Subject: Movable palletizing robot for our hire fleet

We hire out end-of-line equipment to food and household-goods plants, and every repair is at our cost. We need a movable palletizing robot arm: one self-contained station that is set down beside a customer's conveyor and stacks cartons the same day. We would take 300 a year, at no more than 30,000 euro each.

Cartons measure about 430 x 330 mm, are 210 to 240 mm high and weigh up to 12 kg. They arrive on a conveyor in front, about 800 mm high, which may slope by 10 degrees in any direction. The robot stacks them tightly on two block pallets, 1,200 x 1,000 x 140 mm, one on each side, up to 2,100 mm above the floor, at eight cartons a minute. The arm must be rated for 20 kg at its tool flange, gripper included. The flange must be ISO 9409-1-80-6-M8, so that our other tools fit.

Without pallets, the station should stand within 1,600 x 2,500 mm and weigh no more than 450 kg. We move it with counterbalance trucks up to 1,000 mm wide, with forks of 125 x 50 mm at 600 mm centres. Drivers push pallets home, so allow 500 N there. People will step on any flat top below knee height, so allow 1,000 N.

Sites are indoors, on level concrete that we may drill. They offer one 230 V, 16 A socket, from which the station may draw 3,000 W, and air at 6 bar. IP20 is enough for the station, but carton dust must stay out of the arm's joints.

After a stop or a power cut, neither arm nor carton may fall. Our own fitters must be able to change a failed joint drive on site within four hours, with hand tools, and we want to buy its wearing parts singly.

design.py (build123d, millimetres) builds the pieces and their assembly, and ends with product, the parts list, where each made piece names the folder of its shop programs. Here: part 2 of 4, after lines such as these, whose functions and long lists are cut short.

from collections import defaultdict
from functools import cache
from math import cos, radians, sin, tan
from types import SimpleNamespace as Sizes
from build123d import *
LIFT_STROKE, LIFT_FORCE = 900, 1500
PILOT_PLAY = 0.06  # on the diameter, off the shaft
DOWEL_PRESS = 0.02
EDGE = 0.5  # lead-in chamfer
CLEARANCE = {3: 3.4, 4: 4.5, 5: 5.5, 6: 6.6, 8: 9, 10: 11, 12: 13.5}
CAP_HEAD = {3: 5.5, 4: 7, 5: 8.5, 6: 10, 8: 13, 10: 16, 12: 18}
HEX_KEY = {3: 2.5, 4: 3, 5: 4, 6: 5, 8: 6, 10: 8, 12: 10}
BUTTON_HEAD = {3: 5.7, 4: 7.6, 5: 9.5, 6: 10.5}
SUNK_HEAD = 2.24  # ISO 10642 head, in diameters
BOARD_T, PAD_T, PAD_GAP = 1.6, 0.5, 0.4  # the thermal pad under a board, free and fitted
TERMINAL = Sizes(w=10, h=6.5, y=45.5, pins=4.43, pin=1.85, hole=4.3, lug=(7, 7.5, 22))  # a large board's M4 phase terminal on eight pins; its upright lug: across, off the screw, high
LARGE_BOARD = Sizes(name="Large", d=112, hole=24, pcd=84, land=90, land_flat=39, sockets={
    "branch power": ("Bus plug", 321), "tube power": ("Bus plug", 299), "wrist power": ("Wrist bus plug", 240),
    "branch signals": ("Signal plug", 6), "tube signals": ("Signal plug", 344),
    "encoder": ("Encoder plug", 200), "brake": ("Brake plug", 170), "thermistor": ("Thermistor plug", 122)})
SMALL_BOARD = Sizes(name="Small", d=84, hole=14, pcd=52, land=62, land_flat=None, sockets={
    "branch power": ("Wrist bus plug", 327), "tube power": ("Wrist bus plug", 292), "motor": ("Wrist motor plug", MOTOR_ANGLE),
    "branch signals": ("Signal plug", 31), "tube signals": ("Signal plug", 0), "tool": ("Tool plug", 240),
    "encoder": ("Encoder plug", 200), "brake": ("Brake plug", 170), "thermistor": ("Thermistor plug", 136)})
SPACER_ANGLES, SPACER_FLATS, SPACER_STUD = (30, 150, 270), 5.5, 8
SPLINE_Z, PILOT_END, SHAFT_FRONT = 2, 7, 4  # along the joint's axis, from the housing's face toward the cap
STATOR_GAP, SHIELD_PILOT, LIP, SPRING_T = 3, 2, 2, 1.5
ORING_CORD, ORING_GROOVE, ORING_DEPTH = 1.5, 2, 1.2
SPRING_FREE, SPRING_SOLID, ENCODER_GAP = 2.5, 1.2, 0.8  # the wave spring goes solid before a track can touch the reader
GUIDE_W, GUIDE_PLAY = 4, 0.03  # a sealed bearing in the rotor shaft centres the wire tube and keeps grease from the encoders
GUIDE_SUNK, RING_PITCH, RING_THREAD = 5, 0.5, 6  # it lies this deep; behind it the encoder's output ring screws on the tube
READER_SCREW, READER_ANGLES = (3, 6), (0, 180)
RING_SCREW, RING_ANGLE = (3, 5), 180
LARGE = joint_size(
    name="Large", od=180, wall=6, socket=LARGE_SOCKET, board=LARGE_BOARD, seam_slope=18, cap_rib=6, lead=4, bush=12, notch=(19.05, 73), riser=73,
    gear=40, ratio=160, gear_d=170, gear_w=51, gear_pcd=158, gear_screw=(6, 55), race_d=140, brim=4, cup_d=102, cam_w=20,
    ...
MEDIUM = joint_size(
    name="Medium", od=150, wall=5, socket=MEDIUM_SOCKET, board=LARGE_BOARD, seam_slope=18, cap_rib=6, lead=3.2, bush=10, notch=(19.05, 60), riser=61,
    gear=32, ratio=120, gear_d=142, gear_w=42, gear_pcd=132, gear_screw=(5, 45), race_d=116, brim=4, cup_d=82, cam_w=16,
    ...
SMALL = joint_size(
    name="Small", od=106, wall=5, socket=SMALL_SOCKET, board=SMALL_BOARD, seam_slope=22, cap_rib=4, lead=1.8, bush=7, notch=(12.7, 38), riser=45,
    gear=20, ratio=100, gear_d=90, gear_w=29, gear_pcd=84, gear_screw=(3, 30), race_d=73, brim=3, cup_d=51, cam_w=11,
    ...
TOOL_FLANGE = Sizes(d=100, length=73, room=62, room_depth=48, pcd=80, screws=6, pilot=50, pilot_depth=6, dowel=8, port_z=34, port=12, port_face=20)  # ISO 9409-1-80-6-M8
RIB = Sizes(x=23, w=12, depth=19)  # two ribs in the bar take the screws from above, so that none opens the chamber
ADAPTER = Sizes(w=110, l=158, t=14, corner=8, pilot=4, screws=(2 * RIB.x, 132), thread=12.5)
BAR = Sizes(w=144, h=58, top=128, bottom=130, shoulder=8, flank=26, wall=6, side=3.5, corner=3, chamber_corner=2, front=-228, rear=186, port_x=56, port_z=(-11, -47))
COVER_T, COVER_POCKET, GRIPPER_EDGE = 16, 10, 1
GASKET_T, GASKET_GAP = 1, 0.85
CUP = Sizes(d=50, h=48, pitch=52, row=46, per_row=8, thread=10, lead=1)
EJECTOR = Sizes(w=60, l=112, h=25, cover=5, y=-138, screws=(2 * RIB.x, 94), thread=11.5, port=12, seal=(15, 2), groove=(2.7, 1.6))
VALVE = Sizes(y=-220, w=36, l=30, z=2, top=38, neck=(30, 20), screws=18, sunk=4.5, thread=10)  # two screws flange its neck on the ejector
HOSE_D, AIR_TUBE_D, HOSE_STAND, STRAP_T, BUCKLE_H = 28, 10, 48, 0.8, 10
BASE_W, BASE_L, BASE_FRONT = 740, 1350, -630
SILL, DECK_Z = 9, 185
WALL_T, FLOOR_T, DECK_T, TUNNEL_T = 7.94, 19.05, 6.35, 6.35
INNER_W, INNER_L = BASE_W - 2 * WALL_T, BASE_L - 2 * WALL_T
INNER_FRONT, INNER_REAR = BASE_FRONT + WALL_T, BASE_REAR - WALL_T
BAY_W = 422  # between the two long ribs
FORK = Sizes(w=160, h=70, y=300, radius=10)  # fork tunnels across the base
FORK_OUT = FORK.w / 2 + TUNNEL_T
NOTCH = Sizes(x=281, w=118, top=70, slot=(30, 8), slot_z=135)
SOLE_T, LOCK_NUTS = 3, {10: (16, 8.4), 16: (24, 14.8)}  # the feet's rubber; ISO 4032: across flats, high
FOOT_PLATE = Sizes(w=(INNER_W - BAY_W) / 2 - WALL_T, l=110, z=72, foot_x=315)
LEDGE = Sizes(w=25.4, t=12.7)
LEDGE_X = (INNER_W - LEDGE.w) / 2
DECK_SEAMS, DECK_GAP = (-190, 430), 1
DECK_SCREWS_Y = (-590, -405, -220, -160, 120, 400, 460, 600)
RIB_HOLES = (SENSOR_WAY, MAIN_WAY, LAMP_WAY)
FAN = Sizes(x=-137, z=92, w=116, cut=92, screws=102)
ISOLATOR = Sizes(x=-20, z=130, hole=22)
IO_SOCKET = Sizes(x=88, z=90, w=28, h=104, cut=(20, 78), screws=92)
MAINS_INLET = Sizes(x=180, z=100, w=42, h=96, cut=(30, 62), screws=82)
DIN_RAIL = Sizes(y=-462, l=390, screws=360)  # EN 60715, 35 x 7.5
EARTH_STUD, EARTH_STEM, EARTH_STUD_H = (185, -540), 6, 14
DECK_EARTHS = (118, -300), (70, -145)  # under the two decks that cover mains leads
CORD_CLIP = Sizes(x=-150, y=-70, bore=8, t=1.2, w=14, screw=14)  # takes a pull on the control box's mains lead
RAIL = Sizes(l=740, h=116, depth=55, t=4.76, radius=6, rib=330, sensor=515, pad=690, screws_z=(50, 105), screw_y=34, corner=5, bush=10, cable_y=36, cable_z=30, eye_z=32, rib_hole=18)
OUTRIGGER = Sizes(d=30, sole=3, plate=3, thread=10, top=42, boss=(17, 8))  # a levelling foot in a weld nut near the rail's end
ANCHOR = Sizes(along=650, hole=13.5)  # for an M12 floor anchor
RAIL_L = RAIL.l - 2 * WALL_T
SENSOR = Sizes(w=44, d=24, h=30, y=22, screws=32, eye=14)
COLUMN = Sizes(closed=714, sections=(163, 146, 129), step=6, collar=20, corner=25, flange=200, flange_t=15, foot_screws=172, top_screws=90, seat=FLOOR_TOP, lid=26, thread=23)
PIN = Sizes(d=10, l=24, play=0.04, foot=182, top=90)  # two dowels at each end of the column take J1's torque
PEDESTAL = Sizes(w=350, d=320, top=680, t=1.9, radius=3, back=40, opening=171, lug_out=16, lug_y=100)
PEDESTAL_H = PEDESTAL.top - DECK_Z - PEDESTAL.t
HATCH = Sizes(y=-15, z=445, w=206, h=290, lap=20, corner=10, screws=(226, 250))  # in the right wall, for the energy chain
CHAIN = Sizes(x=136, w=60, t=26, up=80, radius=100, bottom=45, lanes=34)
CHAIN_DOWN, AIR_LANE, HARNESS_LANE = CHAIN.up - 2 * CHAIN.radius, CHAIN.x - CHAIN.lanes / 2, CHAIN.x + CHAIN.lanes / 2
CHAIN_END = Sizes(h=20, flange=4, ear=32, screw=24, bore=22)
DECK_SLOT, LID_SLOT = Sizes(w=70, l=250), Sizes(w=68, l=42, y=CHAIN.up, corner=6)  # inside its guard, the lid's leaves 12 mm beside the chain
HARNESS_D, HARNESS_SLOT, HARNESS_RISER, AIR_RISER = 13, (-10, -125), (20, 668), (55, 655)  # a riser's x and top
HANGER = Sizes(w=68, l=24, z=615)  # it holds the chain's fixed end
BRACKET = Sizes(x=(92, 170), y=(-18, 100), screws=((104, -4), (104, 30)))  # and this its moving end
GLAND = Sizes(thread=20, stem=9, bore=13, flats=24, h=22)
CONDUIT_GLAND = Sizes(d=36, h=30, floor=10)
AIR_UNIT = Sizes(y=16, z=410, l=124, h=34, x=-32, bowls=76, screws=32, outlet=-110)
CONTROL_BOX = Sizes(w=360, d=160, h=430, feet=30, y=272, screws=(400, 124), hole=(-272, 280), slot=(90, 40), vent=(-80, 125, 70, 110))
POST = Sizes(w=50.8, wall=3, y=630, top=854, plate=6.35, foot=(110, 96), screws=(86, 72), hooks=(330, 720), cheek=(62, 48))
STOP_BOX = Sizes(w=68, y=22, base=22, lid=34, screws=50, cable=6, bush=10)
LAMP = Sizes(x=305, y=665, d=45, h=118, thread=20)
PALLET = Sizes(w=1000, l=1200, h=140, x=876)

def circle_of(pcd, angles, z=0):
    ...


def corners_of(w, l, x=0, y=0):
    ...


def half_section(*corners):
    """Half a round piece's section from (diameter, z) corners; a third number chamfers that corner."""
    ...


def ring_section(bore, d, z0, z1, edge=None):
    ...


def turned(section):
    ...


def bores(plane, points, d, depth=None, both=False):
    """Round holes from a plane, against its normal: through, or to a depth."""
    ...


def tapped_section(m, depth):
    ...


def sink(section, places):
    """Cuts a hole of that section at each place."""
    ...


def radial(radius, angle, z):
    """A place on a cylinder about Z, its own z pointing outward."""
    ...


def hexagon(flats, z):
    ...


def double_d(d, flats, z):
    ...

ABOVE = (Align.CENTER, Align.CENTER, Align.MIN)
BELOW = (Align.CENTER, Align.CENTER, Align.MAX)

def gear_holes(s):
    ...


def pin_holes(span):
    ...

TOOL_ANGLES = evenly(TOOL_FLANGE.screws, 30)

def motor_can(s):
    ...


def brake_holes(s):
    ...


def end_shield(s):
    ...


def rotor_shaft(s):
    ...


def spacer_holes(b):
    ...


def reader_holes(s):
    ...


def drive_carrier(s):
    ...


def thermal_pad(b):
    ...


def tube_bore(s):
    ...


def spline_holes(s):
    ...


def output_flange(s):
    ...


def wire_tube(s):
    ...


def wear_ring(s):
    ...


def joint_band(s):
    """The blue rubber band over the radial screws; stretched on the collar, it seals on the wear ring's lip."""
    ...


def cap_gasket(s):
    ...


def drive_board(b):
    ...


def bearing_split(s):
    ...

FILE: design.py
def ball_track(s, play):
    """The line between a ball bearing's rings, over its balls."""
    split, crest, w = bearing_split(s) + play, (s.seat + 3 * s.bearing_d) / 4 + play, s.bearing_w
    return [(split, 0), (split, 0.2 * w), (crest, 0.35 * w), (crest, 0.65 * w), (split, 0.8 * w), (split, w)]


def bearing_inner(s):
    return turned(half_section((s.seat, 0, 0.3), *ball_track(s, 0), (s.seat, s.bearing_w, 0.3)))


def bearing_outer(s):
    return turned(half_section((s.bearing_d, 0, 0.3), (s.bearing_d, s.bearing_w, 0.3), *ball_track(s, 0.1)[::-1]))


def lip_seal(s):
    z0, z1 = s.seal_z, s.seal_z + s.seal_w
    return turned(half_section((s.seat, z0 + 0.5), (s.seat + 2, z0 + 0.5), (s.seat + 2, z1 - 1), (s.seal_d - 2.4, z1 - 1), (s.seal_d - 2.4, z0),
                               (s.seal_d, z0, 0.4), (s.seal_d, z1), (s.seat + 1, z1), (s.seat, z0 + 1.5)))


def wave_spring(s):
    return turned(ring_section(s.seal_d + 0.6, s.bearing_d - 1, s.rear_bearing + s.bearing_w, s.shield_end - LIP))


def race(s, play):
    """The line between the crossed roller bearing's rings, over its rollers."""
    middle, roller = (s.ring_z + s.gear_end - s.brim) / 2, (s.gear_pcd - s.race_d) / 4
    return [(s.race_d + play, middle - roller), (s.race_d + 2 * roller + play, middle), (s.race_d + play, middle + roller)]


def output_bearing_inner(s):
    z0, z1 = SPLINE_Z + s.spline_w, s.gear_end - s.brim - 1
    with BuildPart() as piece:
        revolve(half_section((s.cup_d + 3, z0), (s.race_d, z0), *race(s, 0), (s.race_d, z1), (s.cup_d + 3, z1)), Axis.Z)
        bores(Plane.XY.offset(z0 + spline_thread(s)), spline_holes(s), s.spline_screw[0], spline_thread(s))
    return piece.part


def spline_thread(s):
    return s.spline_screw[1] + s.head_z - SPLINE_Z - s.spline_w + 2


def output_bearing_outer(s):
    z0, z1, d = s.ring_z, s.gear_end - s.brim, s.gear_d - PILOT_PLAY
    with BuildPart() as piece:
        revolve(half_section((d, z0, 0.2), (d, z1), (s.race_d + 0.1, z1), *race(s, 0.1)[::-1], (s.race_d + 0.1, z0)), Axis.Z)
        bores(Plane.XY.offset(z1), gear_holes(s), CLEARANCE[s.gear_screw[0]])
    return piece.part


def circular_spline(s):
    with BuildPart() as piece:
        d = s.spline_d - PILOT_PLAY
        revolve(half_section((s.cup_d + 0.2, SPLINE_Z), (d, SPLINE_Z, EDGE), (d, SPLINE_Z + s.spline_w), (s.cup_d + 0.2, SPLINE_Z + s.spline_w)), Axis.Z)
        bores(Plane.XY.offset(SPLINE_Z + s.spline_w), spline_holes(s), CLEARANCE[s.spline_screw[0]])
    return piece.part


def flexspline(s):
    """Hat type: a thin toothed sleeve, a diaphragm and a brim."""
    d, wall, z = s.gear_d - PILOT_PLAY, 0.8, s.gear_end
    with BuildPart() as piece:
        revolve(half_section((s.cup_d - 2 * wall, SPLINE_Z + 1), (s.cup_d, SPLINE_Z + 1), (s.cup_d, z - 2), (s.race_d + 2, z - 2), (s.race_d + 2, z - s.brim),
                             (d, z - s.brim), (d, z, EDGE), (s.race_d + 2, z), (s.race_d + 2, z - 2 + wall), (s.cup_d - 2 * wall, z - 2 + wall)), Axis.Z)
        bores(Plane.XY.offset(z), gear_holes(s), CLEARANCE[s.gear_screw[0]], s.brim)
    return piece.part


def wave_generator(s):
    """The cam with its thin ball bearing; the circlip lies in its recess."""
    d, recess, z0, z1 = s.cup_d - 1.8, s.seat + 3 * s.circlip.w, SHAFT_FRONT, s.cam_end
    with BuildPart() as piece:
        revolve(half_section((0, s.cam_z), (recess, s.cam_z), (recess, z0), (d, z0, EDGE), (d, z0 + s.spline_w - 2, EDGE),
                             (s.seat + 10, z0 + s.spline_w - 2), (s.seat + 10, z1), (0, z1)), Axis.Z)
        extrude(double_d(s.hub_d, s.hub_flats, s.cam_z), s.cam_w, mode=Mode.SUBTRACT)
        revolve(half_section((0, z1 - 0.3), (s.hub_d, z1 - 0.3), (s.hub_d + 0.6, z1), (0, z1)), Axis.Z, mode=Mode.SUBTRACT)
    return piece.part


def circlip(s):  # DIN 471
    c = s.circlip
    with BuildPart() as piece:
        with BuildSketch(Plane.XY.offset(s.cam_z - (c.groove + c.t) / 2)):
            Circle(c.bore / 2 + c.w)
            Circle(c.bore / 2, mode=Mode.SUBTRACT)
            Rectangle(c.bore, c.w, align=(Align.MIN, Align.CENTER), mode=Mode.SUBTRACT)
        extrude(amount=c.t)
    return piece.part


def brake_body(s):
    """Coil, springs, armature and cover plate, round the disc's chamber."""
    z0, z1, bore, chamber = s.shield_end, s.brake_end, s.seat + 3, s.brake_pcd - 8
    with BuildPart() as piece:
        revolve(half_section((bore, z0), (s.brake_d, z0, EDGE), (s.brake_d, z1, EDGE), (bore, z1), (bore, z0 + 6.2), (chamber, z0 + 6.2), (chamber, z0 + 1.8), (bore, z0 + 1.8)), Axis.Z)
        bores(Plane.XY.offset(z1), brake_holes(s), CLEARANCE[s.brake_screw[0]])
    return piece.part


def brake_disc(s):
    with BuildPart() as piece:
        with Locations((0, 0, s.shield_end + 2)):
            Cylinder(s.brake_pcd / 2 - 5, 4, align=ABOVE)
        extrude(double_d(s.hub_d, s.hub_flats, s.shield_end + 2), 4, mode=Mode.SUBTRACT)
    return piece.part


def ring_screw(s):
    """The top of the set screw that holds the motor ring."""
    return radial((s.ring_seat - GUIDE_PLAY) / 2 + RING_SCREW[1], RING_ANGLE, (s.ring_foot + s.shaft_end) / 2)


def motor_ring(s):
    """The encoder's outer track, on a shoulder of the rotor shaft."""
    inner = s.seat + 6
    with BuildPart() as piece:
        revolve(half_section((s.ring_seat, s.ring_foot, 0.3), (s.track_d, s.ring_foot), (s.track_d, s.track_z), (inner, s.track_z), (inner, s.shaft_end), (s.ring_seat, s.shaft_end)), Axis.Z)
        bores(Plane(ring_screw(s)), [(0, 0)], RING_SCREW[0], s.ring_seat / 2, both=True)
    return piece.part


def output_ring(s):
    """The encoder's inner track. It screws on the wire tube until its lip meets the tube's end, which sets the reading gap."""
    foot, hub, disc = s.tube_end - RING_THREAD, s.guide.seat + 4, s.seat + 4
    return turned(half_section((s.guide.seat, foot, 0.3), (hub, foot), (hub, s.shaft_end + 1), (disc, s.shaft_end + 1), (disc, s.track_z, 0.3),
                               (tube_bore(s), s.track_z, 0.3), (tube_bore(s), s.tube_end), (s.guide.seat, s.tube_end)))


def encoder_reader(s):
    with BuildPart() as piece:
        revolve(ring_section(tube_bore(s), s.reader_d - PILOT_PLAY, s.reader_z, s.plate_z), Axis.Z)
        revolve(ring_section(s.guide.seat + 2, s.track_d, s.track_z + ENCODER_GAP, s.reader_z), Axis.Z)
        bores(Plane.XY.offset(s.plate_z), reader_holes(s) + spacer_holes(s.board), CLEARANCE[READER_SCREW[0]], BOARD_T)
    return piece.part


def board_plug(p):
    """A keyed socket with its plug in"""
    with BuildPart() as piece:
        Box(p.w, p.l, p.h, align=ABOVE)
        chamfer(piece.edges().filter_by(Axis.Z).group_by(Axis.X)[0], p.w / 5)
    return piece.part


def make_phase_terminal():
    t, (across, off, high) = TERMINAL, TERMINAL.lug
    with BuildPart() as piece:
        Box(t.w, t.w, t.h, align=ABOVE)
        with BuildSketch(Plane.XY.offset(t.h)):
            SlotCenterPoint((0, -off / 2), (0, 0), across)
        extrude(amount=1)
        with Locations((0, -off, t.h)):
            Cylinder(across / 2 - 0.5, high - t.h, align=ABOVE)
        with Locations((0, 0, t.h)):
            Cylinder(CAP_HEAD[4] / 2 - 0.2, 5, align=ABOVE)
    return piece.part


def o_ring(bore, cord=ORING_CORD):
    with BuildPart() as piece:
        Torus((bore + cord) / 2, cord / 2)
    return piece.part


# ================================================================ Standard parts
@cache
def cap_screw(m, length):  # ISO 4762
    with BuildPart() as piece:
        revolve(half_section((0, -length), (m, -length, 0.12 * m), (m, 0), (CAP_HEAD[m], 0), (CAP_HEAD[m], m, 0.1 * m), (0, m)), Axis.Z)
        extrude(hexagon(HEX_KEY[m], m), -0.55 * m, mode=Mode.SUBTRACT)
    return piece.part


@cache
def sunk_screw(m, length):  # ISO 10642
    with BuildPart() as piece:
        revolve(half_section((0, -length), (m, -length, 0.1 * m), (m, -0.62 * m), (SUNK_HEAD * m, 0), (0, 0)), Axis.Z)
        extrude(hexagon({4: 2.5, 5: 3, 6: 4}[m], 0), -0.44 * m, mode=Mode.SUBTRACT)
    return piece.part


@cache
def button_screw(m, length):  # ISO 7380
    head, high = BUTTON_HEAD[m], 0.55 * m
    with BuildPart() as piece:
        revolve(half_section((0, -length), (m, -length, 0.12 * m), (m, 0), (head, 0), (head, 0.15 * high), (0.9 * head, 0.4 * high), (0.5 * head, high), (0, high)), Axis.Z)
        extrude(hexagon({3: 2, 4: 2.5, 5: 3, 6: 4}[m], high), -0.6 * high, mode=Mode.SUBTRACT)
    return piece.part


def set_screw(m, length):  # ISO 4026
    with BuildPart() as piece:
        revolve(half_section((0, -length), (m, -length, 0.12 * m), (m, 0), (0, 0)), Axis.Z)
        extrude(hexagon(m / 2, 0), -0.65 * m, mode=Mode.SUBTRACT)
    return piece.part


def dowel(d, length):  # ISO 2338
    return turned(half_section((0, 0), (d, 0, 0.1 * d), (d, length, 0.1 * d), (0, length)))


def spacer(length):
    """Hexagon spacer with an M3 stud below and an M3 thread above."""
    with BuildPart() as piece:
        extrude(hexagon(SPACER_FLATS, 0), length)
        Cylinder(1.5, SPACER_STUD, align=BELOW)
        bores(Plane.XY.offset(length), [(0, 0)], 3, min(length - 2, 8))
    return piece.part


def nut(m, flats, high):
    corners = flats / cos(radians(30)) + 0.1
    with BuildPart() as piece:
        extrude(hexagon(flats, 0), high)
        revolve(half_section((m, 0), (flats, 0), (corners, 0.1 * m), (corners, high - 0.1 * m), (flats, high), (m, high)), Axis.Z, mode=Mode.INTERSECT)
    return piece.part


WASHER_T = 2


def make_washer():  # ISO 7089 M10
    return turned(ring_section(10.5, 20, 0, WASHER_T))


def lead_bush(d):
    """A rubber sleeve that keeps leads off a hole's edge; it is pressed in to its full length."""
    return turned(ring_section(d - 2.2, d + 0.2, -2.6 - 0.6 * d, -0.5, 0.3))


def make_earth_stud():
    with BuildPart() as piece:
        Cylinder(3, EARTH_STEM, align=BELOW)
        Cylinder(7, 2, align=ABOVE)  # toothed washer and lug
        extrude(hexagon(10, 2), 5)
        Cylinder(3, EARTH_STUD_H, align=ABOVE)
    return piece.part


def make_clinch_nut():
    return turned(half_section((5, -0.9), (6.4, -0.9), (6.4, 0), (8.7, 0), (8.7, 2), (5, 2)))


# ================================================================ Gripper; z = 0 at the top of the adapter and of the bar, y along the bar
def make_gripper_adapter():
    a, f = ADAPTER, TOOL_FLANGE
    with BuildPart() as piece:
        with BuildSketch():
            RectangleRounded(a.w, a.l, a.corner)
        extrude(amount=-a.t)
        chamfer(piece.edges().group_by(Axis.Z)[-1], GRIPPER_EDGE)
        revolve(half_section((0, 0), (f.pilot - PILOT_PLAY, 0), (f.pilot - PILOT_PLAY, a.pilot, EDGE), (0, a.pilot)), Axis.Z)
        bores(Plane.XY, ADAPTER_HOLES, CLEARANCE[8])
        bores(Plane.XY.offset(ADAPTER_SEAT), ADAPTER_HOLES, CAP_HEAD[8] + 1)
        bores(Plane.XY, [ADAPTER_DOWEL], f.dowel - DOWEL_PRESS)
        bores(Plane.XY, corners_of(*a.screws), CLEARANCE[6])
    return piece.part


ADAPTER_SEAT = 8.5 - ADAPTER.t
ADAPTER_HOLES = circle_of(TOOL_FLANGE.pcd, [a - 90 for a in TOOL_ANGLES])
ADAPTER_DOWEL = (0, -TOOL_FLANGE.pcd / 2)
BAR_PORTS = [(side * BAR.port_x, z) for side in (-1, 1) for z in BAR.port_z]
BAR_MIDDLE, BAR_LENGTH, BAR_THREAD = (BAR.front + BAR.rear) / 2, BAR.rear - BAR.front, 14
CUP_PLACES = [(row * CUP.row, BAR_MIDDLE + (k - (count - 1) / 2) * CUP.pitch) for row, count in ((-1, CUP.per_row), (0, CUP.per_row - 1), (1, CUP.per_row)) for k in range(count)]
EJECTOR_HOLES = corners_of(*EJECTOR.screws, y=EJECTOR.y)


def both_sides(points):
    return points + [(-x, z) for x, z in points[::-1]]


def bar_corners(grow=0):
    b = BAR
    return both_sides([(b.bottom / 2 + grow, -b.h - grow), (b.w / 2 + grow, -b.flank), (b.w / 2 + grow, -b.shoulder), (b.top / 2 + grow, grow)])


def chamber_corners():
    """The vacuum chamber, which steps round the ribs and the four corners that take the covers' screws."""
    b, boss = BAR, 5.5
    (upper, lower), x, flank = b.port_z, b.port_x - boss, b.w / 2 - b.side - 1
    rib = [(RIB.x + side * RIB.w / 2, -z) for side, z in ((1, b.wall), (1, RIB.depth), (-1, RIB.depth), (-1, b.wall))]
    return both_sides([(x, b.wall - b.h), (x, lower + boss), (b.bottom / 2 - 1, lower + boss), (flank, -b.flank), (flank, upper - boss), (x, upper - boss), (x, -b.wall), *rib])


def rounded(corners, radius):
    with BuildSketch() as outline:
        Polygon(*corners, align=None)
        fillet(outline.vertices(), radius)
    return outline.sketch


def bar_outline(grow=0):
    return rounded(bar_corners(grow), BAR.corner)


def make_gripper_bar():
    with BuildPart() as piece:
        with BuildSketch(Plane.XZ.offset(-BAR.rear)):
            add(bar_outline())
            add(rounded(chamber_corners(), BAR.chamber_corner), mode=Mode.SUBTRACT)
        extrude(amount=BAR_LENGTH, dir=(0, -1, 0))
        bores(Plane.XY.offset(BAR.wall + 1 - BAR.h), CUP_PLACES, CUP.thread, BAR.wall + 1)
        bores(Plane.XY, [(0, EJECTOR.y)], EJECTOR.port, BAR.wall + 1)
        sink(tapped_section(6, ADAPTER.thread), [Pos(*p) for p in corners_of(*ADAPTER.screws)])
        sink(tapped_section(4, EJECTOR.thread), [Pos(*p) for p in EJECTOR_HOLES])
        sink(tapped_section(5, BAR_THREAD), [Pos(x, y, z) * Rot(turn, 0, 0) for x, z in BAR_PORTS for y, turn in ((BAR.front, 90), (BAR.rear, -90))])
    return piece.part


COVER_RECESS = Sizes(w=88, h=38, corner=8, y=-BAR.h / 2)
COVER_SEAT = COVER_T - 6


def make_end_cover():
    with BuildPart() as piece:
        extrude(bar_outline(1), COVER_T, dir=(0, 0, 1))
        chamfer(piece.edges().group_by(Axis.Z)[-1], GRIPPER_EDGE)
        with BuildSketch():
            with Locations((0, COVER_RECESS.y)):
                RectangleRounded(COVER_RECESS.w, COVER_RECESS.h, COVER_RECESS.corner)
        extrude(amount=COVER_POCKET, mode=Mode.SUBTRACT)
        bores(Plane.XY.offset(COVER_T), BAR_PORTS, CLEARANCE[5])
        bores(Plane.XY.offset(COVER_T), BAR_PORTS, CAP_HEAD[5] + 1, COVER_T - COVER_SEAT)
    return piece.part


def make_cover_gasket():
    with BuildPart() as piece:
        with BuildSketch():
            add(bar_outline())
            with Locations((0, COVER_RECESS.y)):
                RectangleRounded(COVER_RECESS.w, COVER_RECESS.h, COVER_RECESS.corner, mode=Mode.SUBTRACT)
            with Locations(*BAR_PORTS):
                Circle(CLEARANCE[5] / 2, mode=Mode.SUBTRACT)
        extrude(amount=GASKET_T, dir=(0, 0, 1))
    return piece.part


def make_cup():
    """Bellows cup of two and a half folds on a hollow stem."""
    c = CUP
    folds = [(20, -8), (c.d - 6, -14), (c.d - 6, -16), (28, -21), (c.d - 2, -28), (c.d - 2, -30), (28, -36), (c.d, 1.5 - c.h), (c.d, -c.h)]
    inside = [(d - 6, z) for d, z in folds[-3::-1]]
    return turned(half_section((5, BAR.wall), (c.thread, BAR.wall, EDGE), (c.thread, 0), (20, 0), *folds, (c.d - 4, -c.h), *inside[:-1], (5, -9)))


VALVE_HOLES = [(side * VALVE.screws / 2, VALVE.z + VALVE.neck[1] / 2) for side in (-1, 1)]


def make_ejector():
    e = EJECTOR
    with BuildPart() as piece:
        with BuildSketch():
            RectangleRounded(e.w, e.l, 4)
        extrude(amount=e.h)
        bores(Plane.XY.offset(e.h), corners_of(*e.screws), CLEARANCE[4])
        bores(Plane.XY.offset(12), [(0, 0)], e.port, 12)
        bores(Plane.XZ.offset(e.l / 2), VALVE_HOLES, 4, VALVE.thread)
        revolve(ring_section(e.seal[0], e.seal[0] + 2 * e.groove[0], 0, e.groove[1]), Axis.Z, mode=Mode.SUBTRACT)
    return piece.part


def make_ejector_cover():
    e = EJECTOR
    with BuildPart() as piece:
        with BuildSketch():
            RectangleRounded(e.w, e.l, 4)
        extrude(amount=e.cover)
        chamfer(piece.edges().group_by(Axis.Z)[-1], 1)
        bores(Plane.XY.offset(e.cover), corners_of(*e.screws), CLEARANCE[4])
    return piece.part


def make_valve_block():
    v = VALVE
    with BuildPart() as piece:
        with Locations((0, 0, v.z)):
            Box(v.w, v.l, v.top - v.z, align=ABOVE)
            Box(v.neck[0], EJECTOR.y - EJECTOR.l / 2 - v.y, v.neck[1], align=(Align.CENTER, Align.MIN, Align.MIN))
        bores(Plane.XY.offset(v.top), [(0, 0)], GLAND.thread, GLAND.stem + 3)
        bores(Plane.XZ.offset(v.l / 2), VALVE_HOLES, CLEARANCE[4])
        bores(Plane.XZ.offset(v.l / 2), VALVE_HOLES, CAP_HEAD[4] + 1, v.sunk)
    return piece.part


def panel_fitting(thread, length, d, height):
    """A socket, button or lamp that screws into a tapped hole."""
    return turned(half_section((0, -length), (thread, -length, EDGE), (thread, 0), (d, 0), (d, height, 1), (0, height)))


def make_lamp_nut():
    with BuildPart() as piece:
        extrude(hexagon(26, 0), 6)
        bores(Plane.XY.offset(6), [(0, 0)], LAMP.thread)
    return piece.part


def make_cable_gland():
    g = GLAND
    with BuildPart() as piece:
        revolve(half_section((0, -g.stem), (g.thread, -g.stem, EDGE), (g.thread, g.h, 2), (0, g.h)), Axis.Z)
        extrude(hexagon(g.flats, 0), 5)
        extrude(hexagon(g.flats, 9), 9)
        bores(Plane.XY.offset(g.h), [(0, 0)], g.bore)
    return piece.part


def make_conduit_gland():
    g, c = GLAND, CONDUIT_GLAND
    return turned(half_section((g.bore, -g.stem), (g.thread, -g.stem, EDGE), (g.thread, 0), (c.d, 0), (c.d, c.h, 1), (HOSE_D + 1, c.h), (HOSE_D + 1, c.floor), (g.bore, c.floor)))


# ================================================================ Hose straps and holders (bought)
def hose_strap(k):
    """Stainless strap over a tube's radial screws; its buckle on +x carries the holder."""
    with BuildPart() as piece:
        with Locations((k.collar / 2, 0, 0)):
            Box(BUCKLE_H, 26, k.depth - 1, align=(Align.MIN, Align.CENTER, Align.CENTER))
        revolve(ring_section(k.collar, k.collar + 2 * STRAP_T, (1 - k.depth) / 2, (k.depth - 1) / 2), Axis.Z)
        bores(Plane.YZ.offset(k.collar / 2 + BUCKLE_H), [(0, 0)], 5, BUCKLE_H - 1.5)
    return piece.part


HOLDER_SEAT = 5


def make_hose_holder():
    with BuildPart() as piece:
        with BuildSketch(Plane.XZ):
            Rectangle(24, HOSE_STAND, align=(Align.CENTER, Align.MIN))
            with Locations((0, HOSE_STAND)):
                Circle(HOSE_D / 2 + 7)
                Circle(HOSE_D / 2 + 0.5, mode=Mode.SUBTRACT)
                Rectangle(14, HOSE_D, align=(Align.CENTER, Align.MIN), mode=Mode.SUBTRACT)
        extrude(amount=17, both=True)
        bores(Plane.XY.offset(HOSE_STAND), [(0, 0)], CLEARANCE[5])
        bores(Plane.XY.offset(HOSE_STAND), [(0, 0)], CAP_HEAD[5] + 1, HOSE_STAND - HOLDER_SEAT)
    return piece.part


# ================================================================ The cartridge pieces in their three sizes
def make_large_motor_can():
    return motor_can(LARGE)


def make_large_end_shield():
    return end_shield(LARGE)


def make_large_drive_carrier():
    return drive_carrier(LARGE)


def make_large_rotor_shaft():
    return rotor_shaft(LARGE)


def make_large_output_flange():
    return output_flange(LARGE)


def make_large_wire_tube():
    return wire_tube(LARGE)


def make_large_wear_ring():
    return wear_ring(LARGE)


def make_large_band():
    return joint_band(LARGE)


def make_large_cap_gasket():
    return cap_gasket(LARGE)


def make_medium_motor_can():
    return motor_can(MEDIUM)


def make_medium_end_shield():
    return end_shield(MEDIUM)


def make_medium_drive_carrier():
    return drive_carrier(MEDIUM)


def make_medium_rotor_shaft():
    return rotor_shaft(MEDIUM)


def make_medium_output_flange():
    return output_flange(MEDIUM)


def make_medium_wire_tube():
    return wire_tube(MEDIUM)


def make_medium_wear_ring():
    return wear_ring(MEDIUM)


def make_medium_band():
    return joint_band(MEDIUM)


def make_medium_cap_gasket():
    return cap_gasket(MEDIUM)


def make_small_motor_can():
    return motor_can(SMALL)


def make_small_end_shield():
    return end_shield(SMALL)


def make_small_drive_carrier():
    return drive_carrier(SMALL)


def make_small_rotor_shaft():
    return rotor_shaft(SMALL)


def make_small_output_flange():
    return output_flange(SMALL)


def make_small_wire_tube():
    return wire_tube(SMALL)


def make_small_wear_ring():
    return wear_ring(SMALL)


def make_small_band():
    return joint_band(SMALL)


def make_small_cap_gasket():
    return cap_gasket(SMALL)


def make_large_thermal_pad():
    return thermal_pad(LARGE_BOARD)


def make_small_thermal_pad():
    return thermal_pad(SMALL_BOARD)


def make_large_drive_board():
    return drive_board(LARGE_BOARD)


def make_small_drive_board():
    return drive_board(SMALL_BOARD)


# ================================================================ Base weldment; plates are built flat, z through their thickness
def plate(w, l, t, holes=(), corner=0):
    """A plain plate about its middle; holes: (points, diameter)."""
    with BuildPart() as piece:
        with BuildSketch():
            RectangleRounded(w, l, corner) if corner else Rectangle(w, l)
        extrude(amount=t)
        for points, d in holes:
            bores(Plane.XY.offset(t), points, d)
    return piece.part


SEAT_L = 2 * (FORK.y - FORK_OUT)
FRONT_FLOOR, REAR_FLOOR = (INNER_FRONT, -FORK.y - FORK_OUT), (FORK.y + FORK_OUT, INNER_REAR)
COLUMN_HOLES = corners_of(COLUMN.foot_screws, COLUMN.foot_screws)
CLIP_HOLE = (CORD_CLIP.x + CORD_CLIP.screw, CORD_CLIP.y)
SEAT_HOLES, SEAT_PINS = [(COLUMN_HOLES, 10), ([CLIP_HOLE], 6)], [(pin_holes(PIN.foot), PIN.d - DOWEL_PRESS)]
DIN_HOLES = [(side * DIN_RAIL.screws / 2, DIN_RAIL.y - sum(FRONT_FLOOR) / 2) for side in (-1, 1)]
FLOOR_HOLES = DIN_HOLES + [(EARTH_STUD[0], EARTH_STUD[1] - sum(FRONT_FLOOR) / 2)]


def make_column_seat():
    return plate(BAY_W, SEAT_L, FLOOR_T, [*SEAT_HOLES, *SEAT_PINS])


def make_front_floor():
    return plate(BAY_W, FRONT_FLOOR[1] - FRONT_FLOOR[0], FLOOR_T, [(FLOOR_HOLES, 6)])


def make_rear_floor():
    return plate(BAY_W, REAR_FLOOR[1] - REAR_FLOOR[0], FLOOR_T)


def make_foot_plate():
    return plate(FOOT_PLATE.w, FOOT_PLATE.l, FLOOR_T, [([(FOOT_PLATE_HOLE, 0)], 16)])


FOOT_PLATE_X = (INNER_W - FOOT_PLATE.w) / 2
FOOT_PLATE_HOLE = FOOT_PLATE.foot_x - FOOT_PLATE_X


def channel(w, h, radius):
    """A section open at y = 0, with round corners at y = h."""
    with BuildSketch() as section:
        Rectangle(w, h, align=(Align.CENTER, Align.MIN))
        fillet(section.vertices().group_by(Axis.Y)[-1], radius)
    return section.sketch


def make_fork_tunnel():
    with BuildPart() as piece:
        with BuildSketch():
            add(channel(2 * FORK_OUT, FORK.h + TUNNEL_T, FORK.radius + TUNNEL_T))
            add(channel(FORK.w, FORK.h, FORK.radius), mode=Mode.SUBTRACT)
        extrude(amount=INNER_W)
    return piece.part


def make_long_rib():
    with BuildPart() as piece:
        with BuildSketch():
            with Locations((INNER_FRONT, SILL)):
                Rectangle(INNER_L, DECK_Z - DECK_T - SILL, align=Align.MIN)
            with Locations((-FORK.y, SILL), (FORK.y, SILL)):
                add(channel(2 * FORK_OUT, FORK.h + TUNNEL_T, FORK.radius + TUNNEL_T), mode=Mode.SUBTRACT)
            for y, z, d in RIB_HOLES:
                with Locations((y, z)):
                    Circle(d / 2, mode=Mode.SUBTRACT)
        extrude(amount=WALL_T)
    return piece.part


RAIL_HOLES = [(BASE_FRONT + RAIL.screw_y, z) for z in RAIL.screws_z]
RAIL_CABLE = (BASE_FRONT + RAIL.cable_y, RAIL.cable_z)


def make_side_wall():
    with BuildPart() as piece:
        with BuildSketch():
            with Locations((INNER_FRONT, SILL)):
                Rectangle(INNER_L, DECK_Z - SILL, align=Align.MIN)
            with Locations((-FORK.y, SILL), (FORK.y, SILL)):
                add(channel(FORK.w, FORK.h, FORK.radius), mode=Mode.SUBTRACT)
        extrude(amount=WALL_T)
        bores(Plane.XY.offset(WALL_T), RAIL_HOLES, 8)
        bores(Plane.XY.offset(WALL_T), [RAIL_CABLE], RAIL.bush)
    return piece.part


def end_wall_outline():
    with BuildSketch() as outline:
        with Locations((0, SILL)):
            Rectangle(BASE_W, DECK_Z - SILL, align=(Align.CENTER, Align.MIN))
        with Locations((-NOTCH.x, SILL), (NOTCH.x, SILL)):
            add(channel(NOTCH.w, NOTCH.top - SILL, 6), mode=Mode.SUBTRACT)
    return outline.sketch


def flange_holes(unit):
    return [(unit.x, unit.z + side * unit.screws / 2) for side in (-1, 1)]


FAN_HOLES = corners_of(FAN.screws, FAN.screws, FAN.x, FAN.z)
FRONT_WALL_HOLES = FAN_HOLES + flange_holes(IO_SOCKET) + flange_holes(MAINS_INLET)


def make_front_wall():
    with BuildPart() as piece:
        with BuildSketch():
            add(end_wall_outline())
            for unit, cut in ((FAN, (FAN.cut, FAN.cut)), (IO_SOCKET, IO_SOCKET.cut), (MAINS_INLET, MAINS_INLET.cut)):
                with Locations((unit.x, unit.z)):
                    RectangleRounded(*cut, 4, mode=Mode.SUBTRACT)
            with Locations((0, NOTCH.slot_z)), GridLocations(2 * NOTCH.x, 0, 2, 1):
                SlotOverall(*NOTCH.slot, mode=Mode.SUBTRACT)
        extrude(amount=WALL_T)
        bores(Plane.XY.offset(WALL_T), FRONT_WALL_HOLES, 4)
        bores(Plane.XY.offset(WALL_T), [(ISOLATOR.x, ISOLATOR.z)], ISOLATOR.hole)
    return piece.part


def make_rear_wall():
    with BuildPart() as piece:
        with BuildSketch():
            add(end_wall_outline())
            with Locations((0, 110)), GridLocations(20, 0, 9, 1):
                SlotOverall(70, 8, rotation=90, mode=Mode.SUBTRACT)  # the fan's outlet
        extrude(amount=WALL_T)
    return piece.part


def make_deck_ledge():
    with BuildPart() as piece:
        with Locations((0, INNER_FRONT, 0)):
            Box(LEDGE.w, INNER_L, LEDGE.t, align=(Align.CENTER, Align.MIN, Align.MAX))
        bores(Plane.XY, [(0, y) for y in DECK_SCREWS_Y], 6)
    return piece.part


# ================================================================ Decks
DECK_SPANS = list(zip((INNER_FRONT, *DECK_SEAMS), (*DECK_SEAMS, INNER_REAR)))
LUG_HOLES = corners_of(PEDESTAL.w + 2 * PEDESTAL.lug_out, 2 * PEDESTAL.lug_y)
CONTROL_HOLES = corners_of(*CONTROL_BOX.screws, y=CONTROL_BOX.y)
MIDDLE_DECK_HOLES = [*LUG_HOLES, *CONTROL_HOLES, DECK_EARTHS[1]]
GROMMET_SLOTS = [Pos(*CONTROL_BOX.hole), Pos(*HARNESS_SLOT) * Rot(0, 0, 90)]
POST_HOLES = corners_of(*POST.screws, y=POST.y)
LAMP_HOLES = [(side * LAMP.x, LAMP.y) for side in (-1, 1)]


def deck_screws(span):
    return [(side * LEDGE_X, y) for y in DECK_SCREWS_Y if span[0] < y < span[1] for side in (-1, 1)]


def deck_outline(span):
    with BuildSketch() as outline:
        with Locations((0, sum(span) / 2)):
            RectangleRounded(INNER_W - DECK_GAP, span[1] - span[0] - DECK_GAP, 3)
        with Locations(*deck_screws(span)):
            Circle(CLEARANCE[6] / 2, mode=Mode.SUBTRACT)
    return outline.sketch


def make_front_deck():
    with BuildPart() as piece:
        extrude(deck_outline(DECK_SPANS[0]), DECK_T)
        bores(Plane.XY.offset(DECK_T), DECK_EARTHS[:1], 6)
    return piece.part


def make_middle_deck():
    with BuildPart() as piece:
        with BuildSketch():
            add(deck_outline(DECK_SPANS[1]))
            RectangleRounded(PEDESTAL.opening, PEDESTAL.opening, COLUMN.corner, mode=Mode.SUBTRACT)
            with Locations((CHAIN.x, CHAIN.up - CHAIN.radius)):
                RectangleRounded(DECK_SLOT.w, DECK_SLOT.l, 6, mode=Mode.SUBTRACT)
            with Locations(*GROMMET_SLOTS):
                SlotOverall(*CONTROL_BOX.slot, rotation=90, mode=Mode.SUBTRACT)
        extrude(amount=DECK_T)
        bores(Plane.XY.offset(DECK_T), MIDDLE_DECK_HOLES, 6)
    return piece.part


def make_rear_deck():
    with BuildPart() as piece:
        extrude(deck_outline(DECK_SPANS[2]), DECK_T)
        top = Plane.XY.offset(DECK_T)
        bores(top, POST_HOLES, 6)
        bores(top, LAMP_HOLES, LAMP.thread)
        bores(top, [(0, POST.y)], 30)
    return piece.part


# ================================================================ Pallet rails; sections in (y from the base's front, z)
RAIL_FLOOR_HOLES = (RAIL.pad, CLEARANCE[OUTRIGGER.thread]), (ANCHOR.along, ANCHOR.hole)


def pallet_rail(side):
    """An angle whose upright stops the pallet. It runs along z, away from the base on that side."""
    r = RAIL
    with BuildPart() as piece:
        with BuildSketch() as section:
            Polygon((0, SILL), (r.depth, SILL), (r.depth, SILL + r.h), (r.depth - r.t, SILL + r.h), (r.depth - r.t, SILL + r.t), (0, SILL + r.t), align=None)
            fillet(section.vertices().sort_by_distance((r.depth, SILL))[0], r.radius + r.t)
            fillet(section.vertices().sort_by_distance((r.depth - r.t, SILL + r.t))[0], r.radius)
        extrude(amount=RAIL_L, dir=(0, 0, side))
        bores(Plane.YZ.offset(r.depth), [(r.eye_z, side * (r.sensor - WALL_T))], SENSOR.eye)
        bores(Plane.ZX.offset(SILL + r.t), sensor_holes(side), 4)
        for along, d in RAIL_FLOOR_HOLES:
            bores(Plane.ZX.offset(SILL + r.t), [(side * (along - WALL_T), SENSOR.y)], d)
    return piece.part


def sensor_holes(side):
    return [(side * (RAIL.sensor - WALL_T) + k * SENSOR.screws / 2, SENSOR.y) for k in (-1, 1)]


def make_right_rail():
    return pallet_rail(1)


def make_left_rail():
    return pallet_rail(-1)

def rail_plate(holes):
    with BuildPart() as piece:
        with BuildSketch() as outline:
            with Locations((0, SILL)):
                Rectangle(RAIL.depth, RAIL.h, align=Align.MIN)
            fillet(outline.vertices().sort_by_distance((0, SILL + RAIL.h))[0], RAIL.corner)
        extrude(amount=WALL_T)
        for points, d in holes:
            bores(Plane.XY.offset(WALL_T), points, d)
    return piece.part


def make_rail_root():
    return rail_plate([([(RAIL.screw_y, z) for z in RAIL.screws_z], CLEARANCE[8]), ([(RAIL.cable_y, RAIL.cable_z)], RAIL.bush)])


def make_rail_end():
    return rail_plate([])


def make_rail_rib():
    r, relief = RAIL, 26  # the corner is cut away for the bend and the sensor's lead
    with BuildPart() as piece:
        with BuildSketch() as outline:
            Polygon((0, SILL + r.t), (r.depth - r.t - relief, SILL + r.t), (r.depth - r.t, SILL + r.t + relief), (r.depth - r.t, SILL + r.h), (0, SILL + r.h), align=None)
            fillet(outline.vertices().sort_by_distance((0, SILL + r.h))[0], r.corner)
            with Locations((r.rib_hole, SILL + r.h - r.rib_hole)):
                Circle(r.rib_hole / 2, mode=Mode.SUBTRACT)
        extrude(amount=WALL_T)
    return piece.part


# ================================================================ Pedestal; z = 0 on the deck
AIR_HOLES = [(AIR_UNIT.y + side * AIR_UNIT.screws / 2, AIR_UNIT.z - DECK_Z + 32) for side in (-1, 1)]
AIR_PORT, AIR_PORT_D, CLINCH_HOLE = (AIR_UNIT.outlet, AIR_UNIT.z - DECK_Z), 14, 6.4
HATCH_MIDDLE = (HATCH.y, HATCH.z - DECK_Z)
HATCH_HOLES = corners_of(*HATCH.screws, *HATCH_MIDDLE)


def pedestal_outline(inset=0):
    p = PEDESTAL
    with BuildSketch() as outline:
        RectangleRounded(p.w - 2 * inset, p.d - 2 * inset, p.radius + p.t - inset)
    return outline.sketch


def pedestal_wall(keep):
    """The wall is two bent channels, butt welded near the back."""
    with BuildPart() as wall:
        with BuildSketch():
            add(pedestal_outline())
            add(pedestal_outline(PEDESTAL.t), mode=Mode.SUBTRACT)
        extrude(amount=PEDESTAL_H)
        split(bisect_by=Plane.ZX.offset(PEDESTAL.d / 2 - PEDESTAL.back), keep=keep)
    return wall.part


def make_pedestal_shell():
    with BuildPart() as piece:
        add(pedestal_wall(Keep.BOTTOM))
        left = Plane.YZ.offset(PEDESTAL.t - PEDESTAL.w / 2)
        bores(left, AIR_HOLES, CLINCH_HOLE)
        bores(left, [AIR_PORT], AIR_PORT_D)
        right = Plane.YZ.offset(PEDESTAL.w / 2)
        bores(right, HATCH_HOLES, CLINCH_HOLE, PEDESTAL.t)
        with BuildSketch(right):
            with Locations(HATCH_MIDDLE):
                RectangleRounded(HATCH.w, HATCH.h, HATCH.corner)
        extrude(amount=-PEDESTAL.t, mode=Mode.SUBTRACT)
    return piece.part


def make_pedestal_hatch():
    return plate(HATCH.w + 2 * HATCH.lap, HATCH.h + 2 * HATCH.lap, PEDESTAL.t, [(corners_of(*HATCH.screws), CLEARANCE[5])], HATCH.corner)


def make_pedestal_back():
    return pedestal_wall(Keep.TOP)


def make_pedestal_lid():
    with BuildPart() as piece:
        with BuildSketch():
            add(pedestal_outline())
            RectangleRounded(PEDESTAL.opening, PEDESTAL.opening, COLUMN.corner, mode=Mode.SUBTRACT)
            with Locations((CHAIN.x, LID_SLOT.y)):
                RectangleRounded(LID_SLOT.w, LID_SLOT.l, LID_SLOT.corner, mode=Mode.SUBTRACT)
        extrude(amount=PEDESTAL.t)
    return piece.part


def make_pedestal_lug():
    with BuildPart() as piece:
        with BuildSketch() as outline:
            with Locations((0, -PEDESTAL.lug_out)):
                Rectangle(36, PEDESTAL.lug_out + 12, align=(Align.CENTER, Align.MIN))
            fillet(outline.vertices().group_by(Axis.Y)[-1], 6)
            Circle(CLEARANCE[6] / 2, mode=Mode.SUBTRACT)
        extrude(amount=DECK_T)
    return piece.part


def lanes(y):
    return [(AIR_LANE, y), (HARNESS_LANE, y)]


HANGER_HOLES, BRACKET_HOLES, GLAND_HOLES = lanes(CHAIN_DOWN - CHAIN_END.screw), lanes(CHAIN.up - CHAIN_END.screw), lanes(CHAIN.up)


def make_loop_hanger():
    with BuildPart() as piece:
        with BuildSketch() as outline:
            with Locations((CHAIN.x, PEDESTAL.t - PEDESTAL.d / 2)):
                Rectangle(HANGER.w, HANGER.l, align=(Align.CENTER, Align.MIN))
            fillet(outline.vertices().group_by(Axis.Y)[-1], 6)
        extrude(amount=DECK_T)
        bores(Plane.XY.offset(DECK_T), HANGER_HOLES, 6)
    return piece.part


def make_loop_bracket():
    (x0, x1), (y0, y1), top = BRACKET.x, BRACKET.y, Plane.XY.offset(DECK_T)
    with BuildPart() as piece:
        with BuildSketch():
            with Locations((x0, y0)):
                RectangleRounded(x1 - x0, y1 - y0, 8, align=Align.MIN)
        extrude(amount=DECK_T)
        bores(top, GLAND_HOLES, GLAND.thread)
        bores(top, BRACKET_HOLES, 6)
        bores(top, BRACKET.screws, CLEARANCE[6])
    return piece.part


# ================================================================ Button post
POST_L = POST.top - DECK_Z - 2 * POST.plate
STOP_HOLES = [(side * STOP_BOX.screws / 2, 20) for side in (-1, 1)]
STOP_CABLE = (0, STOP_BOX.cable - STOP_BOX.y)


def make_post_tube():
    with BuildPart() as piece:
        with BuildSketch():
            RectangleRounded(POST.w, POST.w, 2 * POST.wall)
            RectangleRounded(POST.w - 2 * POST.wall, POST.w - 2 * POST.wall, POST.wall, mode=Mode.SUBTRACT)
        extrude(amount=POST_L)
    return piece.part


def make_post_foot():
    return plate(*POST.foot, POST.plate, [(corners_of(*POST.screws), CLEARANCE[6]), ([(0, 0)], 30)], corner=6)


def make_post_head():
    return plate(STOP_BOX.w + 2, 2 * STOP_BOX.y + POST.w + 12, POST.plate, [(STOP_HOLES, 4), ([STOP_CABLE], STOP_BOX.bush)], corner=6)


def make_post_cheek():
    with BuildPart() as piece:
        with BuildSketch() as outline:
            Rectangle(*POST.cheek, align=(Align.CENTER, Align.MAX))
            fillet(outline.vertices().group_by(Axis.Y)[0], POST.cheek[0] / 2 - 1)
        extrude(amount=DECK_T)
    return piece.part


def make_post_hook():
    with BuildPart() as piece:
        with BuildSketch() as outline:
            Polygon((0, 0), (42, 0), (42, 36), (32, 36), (32, 12), (0, 12), align=None)
            fillet(outline.vertices().filter_by(lambda v: v.X > 0), 4)
        extrude(amount=DECK_T)
    return piece.part


# ================================================================ Lift column (bought), with its screws; z = 0 on the seat
def column_section(w, z):
    with BuildSketch(Plane.XY.offset(z)) as section:
        RectangleRounded(w, w, COLUMN.corner - (COLUMN.sections[0] - w) / 4)
    return section.sketch


def column_bore(w, z0, z1):
    """The bore that guides the next section of width w; its collar stops that section's foot."""
    extrude(column_section(w + COLUMN.step + COLUMN_PLAY, z0), z1 - COLUMN.collar - z0, mode=Mode.SUBTRACT)
    extrude(column_section(w + COLUMN_PLAY, z0), z1 - z0, mode=Mode.SUBTRACT)


COLUMN_PLAY, SPINDLE_D = 0.2, (20, 34, 46)
CASE_TOP, MIDDLE_TOP, MOTOR_TOP = COLUMN.closed - 40, COLUMN.closed - 25, COLUMN.flange_t + 90
MOTOR_D, RAM_FOOT = 76, COLUMN.flange_t + 8  # the ram reaches down round the motor, so both stages overlap over 200 mm at full stroke


def make_column_case():
    c = COLUMN
    with BuildPart() as piece:
        with BuildSketch():
            RectangleRounded(c.flange, c.flange, 10)
        extrude(amount=c.flange_t)
        extrude(column_section(c.sections[0], 0), CASE_TOP)
        column_bore(c.sections[1], c.flange_t, CASE_TOP)
        Cylinder(MOTOR_D / 2, MOTOR_TOP, align=ABOVE)  # gearmotor with its encoder
        Cylinder(SPINDLE_D[0] / 2, CASE_TOP - 5, align=ABOVE)
        bores(Plane.XY.offset(c.flange_t), COLUMN_HOLES, CLEARANCE[10])
        bores(Plane.XY.offset(c.flange_t), pin_holes(PIN.foot), PIN.d + PIN.play)
    return piece.part


def make_column_middle():
    c = COLUMN
    with BuildPart() as piece:
        extrude(column_section(c.sections[1], c.flange_t), MIDDLE_TOP - c.flange_t)
        extrude(column_section(c.sections[1] + c.step, c.flange_t), CASE_TOP - c.collar - LIFT_STROKE / 2 - c.flange_t)
        column_bore(c.sections[2], RAM_FOOT, MIDDLE_TOP)
        revolve(ring_section(0, MOTOR_D + 14, RAM_FOOT, MOTOR_TOP + 10), Axis.Z)
        revolve(ring_section(0, SPINDLE_D[1], MOTOR_TOP, MIDDLE_TOP - 10), Axis.Z)
        Cylinder(MOTOR_D / 2 + 1, MOTOR_TOP, align=ABOVE, mode=Mode.SUBTRACT)
        Cylinder((SPINDLE_D[0] + COLUMN_PLAY) / 2, MIDDLE_TOP, align=ABOVE, mode=Mode.SUBTRACT)
    return piece.part


def make_column_ram():
    c, z0, lid = COLUMN, RAM_FOOT, COLUMN.lid
    with BuildPart() as piece:
        extrude(column_section(c.sections[2], z0), c.closed - z0)
        extrude(column_section(c.sections[2] + c.step, z0), MIDDLE_TOP - c.collar - LIFT_STROKE / 2 - z0)
        extrude(column_section(c.sections[2] - 12, z0), c.closed - lid - z0, mode=Mode.SUBTRACT)
        revolve(ring_section(SPINDLE_D[1] + COLUMN_PLAY, SPINDLE_D[2], MOTOR_TOP + 10, c.closed - lid), Axis.Z)
        bores(Plane.XY.offset(c.closed), corners_of(c.top_screws, c.top_screws), 10, c.thread)
        bores(Plane.XY.offset(c.closed), pin_holes(PIN.top), PIN.d + PIN.play, PIN.l / 2 + 2)
    return piece.part


# ================================================================ Bought fittings of the station
def make_levelling_foot():
    with BuildPart() as piece:
        revolve(half_section((0, SOLE_T), (64, SOLE_T), (64, 8), (28, 20), (16, 20), (16, 112, 1), (0, 112)), Axis.Z)
        extrude(hexagon(22, 20), 10)  # a spanner reaches it, and the lock nut, through the wall's notch
    return piece.part


def make_foot_sole():
    return turned(ring_section(0, 64, 0, SOLE_T))


def make_rail_pad():
    return turned(half_section((0, 0), (OUTRIGGER.d, 0, 1), (OUTRIGGER.d, OUTRIGGER.sole), (0, OUTRIGGER.sole)))


def make_rail_spindle():
    o = OUTRIGGER
    with BuildPart() as piece:
        revolve(half_section((0, o.sole), (o.d, o.sole), (o.d, o.sole + o.plate, 1), (o.thread, o.sole + o.plate), (o.thread, o.top, 1), (0, o.top)), Axis.Z)
        extrude(hexagon(o.thread / 2, o.top), -6, mode=Mode.SUBTRACT)  # a key turns it from above
    return piece.part


def make_chain_end():
    """Its flange's face at z = 0, the ear toward -y."""
    c, e = CHAIN, CHAIN_END
    with BuildPart() as piece:
        Box(c.w, c.t, e.h, align=BELOW)
        Box(c.w, e.ear, e.flange, align=(Align.CENTER, Align.MAX, Align.MAX))
        bores(Plane.XY, [(x - c.x, y) for x, y in lanes(0)], e.bore)
        bores(Plane.XY, [(x - c.x, y) for x, y in lanes(-e.screw)], CLEARANCE[6])
    return piece.part


def make_control_box():
    c = CONTROL_BOX
    with BuildPart() as piece:
        with BuildSketch(Plane.YZ):
            with Locations((0, c.feet)):
                RectangleRounded(c.d, c.h - c.feet, 10, align=(Align.CENTER, Align.MIN))
        extrude(amount=c.w / 2, both=True)
        with GridLocations(0, c.screws[1], 1, 2):
            Box(c.screws[0] + 20, 24, 3, align=ABOVE)
            Box(c.w - 40, 16, c.feet, align=ABOVE)
        with Locations((0, 0, c.h)):
            Box(150, 24, 14, align=ABOVE)  # carrying handle
            Box(120, 24, 8, align=ABOVE, mode=Mode.SUBTRACT)
        bores(Plane.XY.offset(3), corners_of(*c.screws), CLEARANCE[6])
        x, z, w, h = c.vent
        rear = Plane((x, c.d / 2, z), x_dir=(-1, 0, 0), z_dir=(0, 1, 0))
        with BuildSketch(rear):
            RectangleRounded(w, h, 4)
            with GridLocations(0, 10, 1, 9):
                SlotOverall(w - 16, 4, mode=Mode.SUBTRACT)
        extrude(amount=4)  # the air filter's cover
    return piece.part


def make_control_panel():
    """The box's white end face; x = 0 on the box, z as the box."""
    with BuildPart() as piece:
        with BuildSketch(Plane.YZ):
            with Locations((0, CONTROL_BOX.feet + 2)):
                RectangleRounded(CONTROL_BOX.d - 4, CONTROL_BOX.h - CONTROL_BOX.feet - 4, 9, align=(Align.CENTER, Align.MIN))
        extrude(amount=-PANEL_T)
    return piece.part


PANEL_T, PANEL_SOCKET = 4, Sizes(y=32, z=100, proud=30)


def make_control_terminals():
    """Switches, I/O terminals and the arm's socket, on a carrier that stands on the white face."""
    face = Plane.YZ.offset(-PANEL_T)
    with BuildPart() as piece:
        with BuildSketch(face):
            with Locations((-22, 245)):
                Rectangle(68, 176)
            with Locations((0, 385)):
                Rectangle(90, 3)
            with Locations((-38.5, (385 + PANEL_SOCKET.z) / 2)):
                Rectangle(3, 385 - PANEL_SOCKET.z)
        extrude(amount=-1)
        with BuildSketch(face):
            with Locations((-30, 245)), GridLocations(28, 22, 2, 8):
                Rectangle(20, 18)
            with Locations((48, 385)):
                Circle(22)
            with Locations((4, 245)), GridLocations(0, 22, 1, 8):
                Rectangle(10, 14)
            with Locations((-4, 385)):
                Circle(12)
            with Locations((-44, 385)):
                Circle(7)
        extrude(amount=-12)
        with BuildSketch(face):
            with Locations((PANEL_SOCKET.y - 26, PANEL_SOCKET.z)):
                RectangleRounded(96, 44, 5)
        extrude(amount=-PANEL_SOCKET.proud)
    return piece.part


def make_air_unit():
    """Filter and regulator; x = 0 on the pedestal's wall, the ports along y."""
    with BuildPart() as piece:
        with Locations((0, 0, 22)):
            Box(3, AIR_UNIT.screws + 18, 40, align=(Align.MAX, Align.CENTER, Align.CENTER))
        Box(54, AIR_UNIT.l, AIR_UNIT.h, align=(Align.MAX, Align.CENTER, Align.CENTER))
        with Locations((AIR_UNIT.x, -AIR_UNIT.bowls / 2, AIR_UNIT.h / 2)):
            Cylinder(14, 30, align=ABOVE)
        with Locations(Pos(-54, 0, -4) * Rot(0, -90, 0)):
            Cylinder(20, 16, align=ABOVE)  # gauge
        bores(Plane.YZ, [(y - AIR_UNIT.y, z + DECK_Z - AIR_UNIT.z) for y, z in AIR_HOLES], CLEARANCE[5], 3)
        for place, d in AIR_THREADS:
            bores(Plane(place), [(0, 0)], d, AIR_STEM + 2)
    return piece.part


AIR_STEM, BOWL_THREAD, G_QUARTER = 9, 30, 13.16
AIR_BOWLS = [Pos(AIR_UNIT.x, side * AIR_UNIT.bowls / 2, -AIR_UNIT.h / 2) * Rot(180, 0, 0) for side in (-1, 1)]
AIR_INLET = Pos(AIR_UNIT.x, AIR_UNIT.l / 2) * Rot(-90, 0, 0)
AIR_THREADS = [(place, BOWL_THREAD) for place in AIR_BOWLS] + [(AIR_INLET, G_QUARTER)]


def make_air_bowl():
    return turned(half_section((26, -AIR_STEM), (BOWL_THREAD, -AIR_STEM, EDGE), (BOWL_THREAD, 0), (34, 0), (34, 62, 7), (0, 62), (0, 59), (26, 54)))


def make_air_coupling():  # G1/4
    return turned(half_section((6, -AIR_STEM), (G_QUARTER, -AIR_STEM, EDGE), (G_QUARTER, 0), (24, 0), (24, 26, 2), (14, 26), (14, 44), (6, 44)))


def grommet(d, t):
    return turned(half_section((d - 4, -1.5, 0.5), (d + 2, -1.5, 0.8), (d + 2, 0), (d, 0), (d, t), (d + 6, t), (d + 6, t + 2, 1), (d - 4, t + 2, 0.5)))


def rib_grommet(d, leads=()):
    """A grommet closed by a membrane, which each lead pierces."""
    with BuildPart() as piece:
        add(grommet(d, WALL_T))
        Cylinder(d / 2 - 1, 2, align=ABOVE)
        for y, z, thick in leads:
            bores(Plane.XY.offset(2), [(y, z)], thick + 1, 3)
    return piece.part


def make_slot_grommet():
    length, w = CONTROL_BOX.slot
    with BuildPart() as piece:
        for grow, z0, z1 in ((2, -1.5, 0), (0, 0, DECK_T), (6, DECK_T, DECK_T + 2)):
            with BuildSketch(Plane.XY.offset(z0)):
                SlotOverall(length + grow, w + grow, rotation=90)
                SlotOverall(length - 4, w - 4, rotation=90, mode=Mode.SUBTRACT)
            extrude(amount=z1 - z0)
    return piece.part


def make_lid_guard():
    s, t = LID_SLOT, PEDESTAL.t
    with BuildPart() as piece:
        for grow, z0, z1 in ((2, -1.5, 0), (0, 0, t), (6, t, t + 2)):
            with BuildSketch(Plane.XY.offset(z0)):
                RectangleRounded(s.w + grow, s.l + grow, s.corner + grow / 2)
                RectangleRounded(s.w - 4, s.l - 4, s.corner - 2, mode=Mode.SUBTRACT)
            extrude(amount=z1 - z0)
    return piece.part


def make_stop_box():
    b = STOP_BOX
    with BuildPart() as piece:
        with BuildSketch():
            RectangleRounded(b.w, b.w, 6)
        extrude(amount=b.base)
        with BuildSketch(Plane.XY.offset(3)):
            RectangleRounded(b.w - 6, b.w - 6, 3)
        extrude(amount=b.base, mode=Mode.SUBTRACT)
        with Locations((0, STOP_CABLE[1] + 16, 3)):
            Box(24, 14, b.base - 3, align=ABOVE)  # contact block
        bores(Plane.XY.offset(3), STOP_HOLES, CLEARANCE[4])
        bores(Plane.XY.offset(3), [STOP_CABLE], 10)
    return piece.part


def make_stop_lid():
    with BuildPart() as piece:
        with BuildSketch():
            RectangleRounded(STOP_BOX.w, STOP_BOX.w, 6)
        extrude(amount=STOP_BOX.lid)
        fillet(piece.edges().group_by(Axis.Z)[-1], 4)
    return piece.part


def make_stop_button():  # on the lid's rear face
    return turned(half_section((0, 0), (20, 0), (20, 10), (30, 10), (30, 19, 4), (0, 19)))


def make_filter_fan():
    with BuildPart() as piece:
        with BuildSketch():
            RectangleRounded(FAN.w, FAN.w, 5)
        extrude(amount=8)
        with BuildSketch():
            RectangleRounded(FAN.cut - 1, FAN.cut - 1, 5)
        extrude(amount=-38)
        with BuildSketch(Plane.XY.offset(8)):
            with GridLocations(0, 11, 1, 8):
                Rectangle(FAN.cut - 8, 6)
        extrude(amount=-5, mode=Mode.SUBTRACT)
        bores(Plane.XY.offset(8), corners_of(FAN.screws, FAN.screws), CLEARANCE[4], 8)
    return piece.part


def panel_socket(unit, proud):
    with BuildPart() as piece:
        with BuildSketch():
            RectangleRounded(unit.w, unit.h, 3)
        extrude(amount=4)
        with BuildSketch(Plane.XY.offset(-24)):
            RectangleRounded(unit.cut[0] - 1, unit.cut[1] - 1, 4)
        extrude(amount=24 + proud)
        bores(Plane.XY.offset(4), [(0, side * unit.screws / 2) for side in (-1, 1)], CLEARANCE[4], 4)
    return piece.part


INLET_PROUD = 46


def make_din_rail():
    with BuildPart() as piece:
        with BuildSketch(Plane.YZ):
            Polygon(*both_sides([(13.5, 0), (13.5, 6.5), (17.5, 6.5), (17.5, 7.5), (12.5, 7.5), (12.5, 1)]), align=None)
        extrude(amount=DIN_RAIL.l / 2, both=True)
        bores(Plane.XY.offset(1), [(x, 0) for x, _ in DIN_HOLES], CLEARANCE[6])
    return piece.part


def din_unit(w, d, h):
    """A case that clips over the rail's two lips; z = 0 on the floor."""
    with BuildPart() as piece:
        with BuildSketch(Plane.YZ):
            Polygon(*both_sides([(17.6, 7.5), (17.6, 6.4), (17, 6.4), (17.6, 4), (d / 2, 4), (d / 2, 0.7 * h), (d / 2 - 12, 0.7 * h), (d / 2 - 12, h)]), align=None)
        extrude(amount=w / 2, both=True)
    return piece.part


def make_cord_clip():
    c = CORD_CLIP
    with BuildPart() as piece:
        with BuildSketch(Plane.XZ):
            Rectangle(c.screw + c.w / 2, 2 * c.t, align=Align.MIN)
            with Locations((0, c.bore / 2 + c.t)):
                Circle(c.bore / 2 + c.t)
                Circle(c.bore / 2, mode=Mode.SUBTRACT)
        extrude(amount=c.w / 2, both=True)
        bores(Plane.XY.offset(2 * c.t), [(c.screw, 0)], CLEARANCE[6])
    return piece.part


def make_pallet_sensor():
    s = SENSOR
    with BuildPart() as piece:
        Box(s.w, s.d, 4, align=ABOVE)
        Box(18, s.d, s.h, align=ABOVE)
        bores(Plane.XY.offset(4), [(side * s.screws / 2, 0) for side in (-1, 1)], CLEARANCE[4])
    return piece.part


def make_pallet():
    p = PALLET
    with BuildPart() as piece:
        with Locations((0, 0, p.h - 40)):
            Box(p.w, p.l, 40, align=ABOVE)
        with GridLocations((p.w - 100) / 2, (p.l - 130) / 2, 3, 3):
            Box(100, 130, p.h - 40, align=ABOVE)
    return piece.part
